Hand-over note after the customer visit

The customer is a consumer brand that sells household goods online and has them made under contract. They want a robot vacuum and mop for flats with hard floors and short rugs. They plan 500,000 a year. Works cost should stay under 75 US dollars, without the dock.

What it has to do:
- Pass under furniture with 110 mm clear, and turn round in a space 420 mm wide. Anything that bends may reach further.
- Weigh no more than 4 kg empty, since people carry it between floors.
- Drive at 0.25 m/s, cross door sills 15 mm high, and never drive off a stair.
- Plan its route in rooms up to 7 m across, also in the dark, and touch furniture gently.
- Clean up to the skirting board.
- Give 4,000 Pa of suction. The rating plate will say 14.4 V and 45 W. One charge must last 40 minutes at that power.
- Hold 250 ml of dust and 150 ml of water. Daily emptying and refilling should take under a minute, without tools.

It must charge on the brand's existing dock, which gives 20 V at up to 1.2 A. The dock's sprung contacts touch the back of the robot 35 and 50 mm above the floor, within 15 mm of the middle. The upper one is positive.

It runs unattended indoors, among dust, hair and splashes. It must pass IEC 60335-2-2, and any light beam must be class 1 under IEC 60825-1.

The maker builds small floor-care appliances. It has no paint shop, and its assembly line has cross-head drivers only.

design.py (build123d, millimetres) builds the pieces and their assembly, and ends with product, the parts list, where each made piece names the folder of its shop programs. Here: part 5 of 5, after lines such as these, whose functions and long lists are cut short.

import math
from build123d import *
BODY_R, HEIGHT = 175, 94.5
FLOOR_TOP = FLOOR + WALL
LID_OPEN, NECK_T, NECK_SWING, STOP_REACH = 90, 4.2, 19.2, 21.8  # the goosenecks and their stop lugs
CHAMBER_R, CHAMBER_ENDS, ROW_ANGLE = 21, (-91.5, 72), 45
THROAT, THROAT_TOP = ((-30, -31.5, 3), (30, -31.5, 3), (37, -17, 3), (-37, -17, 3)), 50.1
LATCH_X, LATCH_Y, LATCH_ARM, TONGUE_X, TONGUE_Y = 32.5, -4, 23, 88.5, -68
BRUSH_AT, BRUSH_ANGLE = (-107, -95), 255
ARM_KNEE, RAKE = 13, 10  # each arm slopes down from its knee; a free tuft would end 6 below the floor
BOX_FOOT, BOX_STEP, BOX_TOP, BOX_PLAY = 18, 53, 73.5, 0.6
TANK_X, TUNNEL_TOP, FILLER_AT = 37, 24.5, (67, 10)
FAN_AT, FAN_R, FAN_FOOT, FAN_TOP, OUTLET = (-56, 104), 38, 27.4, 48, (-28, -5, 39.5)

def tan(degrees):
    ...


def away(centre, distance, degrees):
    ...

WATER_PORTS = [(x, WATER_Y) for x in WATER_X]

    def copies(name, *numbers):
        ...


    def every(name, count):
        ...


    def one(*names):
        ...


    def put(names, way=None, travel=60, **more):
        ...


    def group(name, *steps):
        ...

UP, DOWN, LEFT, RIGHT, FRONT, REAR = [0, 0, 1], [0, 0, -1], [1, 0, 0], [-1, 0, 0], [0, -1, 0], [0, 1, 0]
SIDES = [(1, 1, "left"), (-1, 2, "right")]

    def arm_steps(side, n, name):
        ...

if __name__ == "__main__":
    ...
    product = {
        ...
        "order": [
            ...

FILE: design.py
            group("roller drive", put("Roller gear case-1"), put("Idler pin-1", LEFT, 20), put(one("Drive bearing inner", "Drive bearing outer"), LEFT, 20),
                  put(one("Roller motor", "Roller rotor"), RIGHT, 25), put(every("Roller motor screw", 2), LEFT, 20),
                  put("Roller pinion-1", LEFT, 15), put("Roller gear-1", LEFT, 25), put("Roller idler-1", LEFT, 15),
                  put("Roller case lid-1", LEFT, 15), put(every("Roller lid screw", 3), LEFT, 15)),
            put("@roller drive", UP, 70), put(every("Drive screw", 2), UP),
            *[step for side in SIDES for step in arm_steps(*side)],
            group("side motor", put("Side case lid-1"), put(one("Side motor", "Side rotor"), UP, 20),
                  put(every("Side motor screw", 2), DOWN, 20), put("Motor pinion-3", DOWN, 20)),
            put("Side gear case-1", UP), put(copies("Gear pin", 5, 6), UP, 45), put("Side gear-1", UP, 65),
                  put("Second gear-3", UP, 45), put("First gear-3", UP, 45),
            put("@side motor", UP, 45), put(every("Side case screw", 2), UP, 45),
            put("Floor gasket-1", UP), put("Air duct-1", UP), put(every("Duct screw", 3), UP), put("Duct gasket-1", FRONT, 10), put("Fan ring-1", UP, 45),
            group("fan", put(one("Blower", "Impeller")), put("Exhaust boot-1", REAR, 25)), put("@fan", UP, 45),
                  put("Fan clamp-1", UP, 25), put(every("Clamp screw", 2), UP, 35),
            group("rear cover", put("Rear cover-1"), put(every("Charge contact", 2), REAR, 15), put("Speaker-1", FRONT, 30)),
                  put("@rear cover", REAR, 50), put(every("Rear screw", 4), UP),
            group("lidar table", put("Lidar table-1"), put("Table coil-1", DOWN, 15), put(one("Lidar bearing inner", "Lidar bearing outer"), DOWN, 15),
                  put("Optical head-1", UP, 20), put("Angle sensor-1", UP, 30), put(every("Head screw", 3), UP, 25)),
            group("lidar", put("Lidar base-1"), put("Base coil-1", DOWN, 20), put(one("Lidar motor", "Lidar rotor"), DOWN, 20),
                  put(every("Lidar motor screw", 2), UP, 20),
                  put("Lidar pulley-1", UP, 15), put("@lidar table", UP, 20), put("Lidar belt-1", in_place="wound"),
                  put("Lidar drum-1", UP, 30), put(every("Drum screw", 3), UP, 15)),
            put("@lidar", UP, 40), put(every("Lidar screw", 4), UP, 45),
            put("Main board-1", UP, 40), put(every("Board screw", 4), UP, 40), put("Board shield-1", UP, 40),
            group("filter", put("Filter-1"), put("Filter gasket-1", REAR, 10)), group("box lid", put("Box lid-1"), put("Lid gasket-1", DOWN, 20)),
            group("box", put("Box-1"), put(one("Manifold", "Pump contacts"), DOWN, 15), put("Pump-1", UP),
                  put("@filter", UP), put("Tank top-1", UP, 15), put("Filler plug-1", UP, 15),
                  put("@box lid", UP, 20), put("Hinge pin-1", RIGHT, 40), put("Hinge pin-2", LEFT, 40)),
            group("tool", put("Cleaning tool-1"), put("Tool blade-1", UP, 10)),
            group("lid", put("Lid-1"), put(every("Strike plate", 2), DOWN, 10)),
            group("top", put("Top shell-1"), put(every("Magnet", 2), UP, 10), put("Key-1", DOWN, 70), put(every("Key screw", 2), DOWN),
                  put("Lidar cap-1", UP, 20), put(every("Cap screw", 3), DOWN, 70),
                  put("@box", UP, 85), put("@tool", UP, 30), put("@lid", UP, 45),
                  put("Rear panel-1", UP, 35), put(every("Panel screw", 4), DOWN)),
            put("@top", UP, 90), put(every("Shell screw", 7), DOWN, 70),
            put("Bumper-1", FRONT, 190), put("Bumper strip-1", DOWN, 40), put(every("Strip screw", 6), DOWN, 40),
            group("pack", put("Battery-1"), put(every("Pack pad", 2), UP, 10)), put("@pack", DOWN),
                  put("Battery hatch-1", DOWN, 25), put(every("Hatch screw", 4), DOWN, 25),
            group("roller", put("Roller core-1"), *[put(row, [0, *away((0, 0), 1, ROW_ANGLE + 90 * k)], 25)
                                                    for k, row in enumerate(("Roller blade-1", "Bristle row-1", "Roller blade-2", "Bristle row-2"))],
                  put(one("Roller bearing inner", "Roller bearing outer"), RIGHT, 15), put("Roller end block-1", RIGHT, 15)),
            put("@roller", path=[[-4.5, 0, 0], [0, 0, -50]]),
            group("guard", put("Brush guard-1"), put(every("Guard latch", 2), UP, 15), put("Squeegee-1", UP, 15)),
            put("@guard", turn={"at": [0, TONGUE_Y - 1.4, FLOOR_TOP], "axis": RIGHT, "angle": 5.5}, path=[[0, 1.5, 0], [0, 0, -30]]),
            group("side brush", put("Side brush-1"), *[put(f"Tuft-{k + 1}", [*away((0, 0), 1, BRUSH_ANGLE + 120 * k), -tan(RAKE)], 15) for k in range(3)]),
            put("@side brush", DOWN, 25), put("Brush screw-1", DOWN, 25),
            group("cloth", put("Mop cloth-1"), *[put(copies("Loop tape", n) + copies("Hook tape", n), UP, 10) for n in range(1, 5)]),
            group("mop", put("Mop holder-1"), put("Magnet-3", UP, 10), put("@cloth", DOWN, 10)), put("@mop", REAR, 170),
        ],
        "show": [
            {"move": {"lidar": 720, "fan": -1440}, "seconds": 1},
            {"move": {"roll": 300, "lidar": 2160, "side brush": 1080, "roller": 2160, "fan": -4320}, "seconds": 2.5, "steady": True},
            {"move": {"bumper": 3, "lidar": 2340}, "seconds": 0.3},
            {"move": {"bumper": 0, "roll": 200, "caster": 180, "lidar": 2880, "side brush": 1440, "roller": 2880}, "seconds": 1},
            {"move": {"lid": LID_OPEN}, "seconds": 1.2},
            {"move": {"lid": 0}, "seconds": 1},
        ],
        "spec": {"size": [350, None, HEIGHT], "grams": 3600, "volts": 14.4, "watts": 45,
                 "flows": [{"of": "air", "bar": 0.04, "in": [0, THROAT[0][1] + 7, THROAT_TOP - 5],
                            "out": [FAN_AT[0] - 12, FAN_AT[1] + OUTLET[2] + 5, FAN_TOP - 10], "bore": 10},
                           {"of": "water", "bar": 0.1, "in": [*FILLER_AT, BOX_STEP], "out": [*WATER_PORTS[0], BOX_FOOT - 2], "bore": 1.2}]},
    }
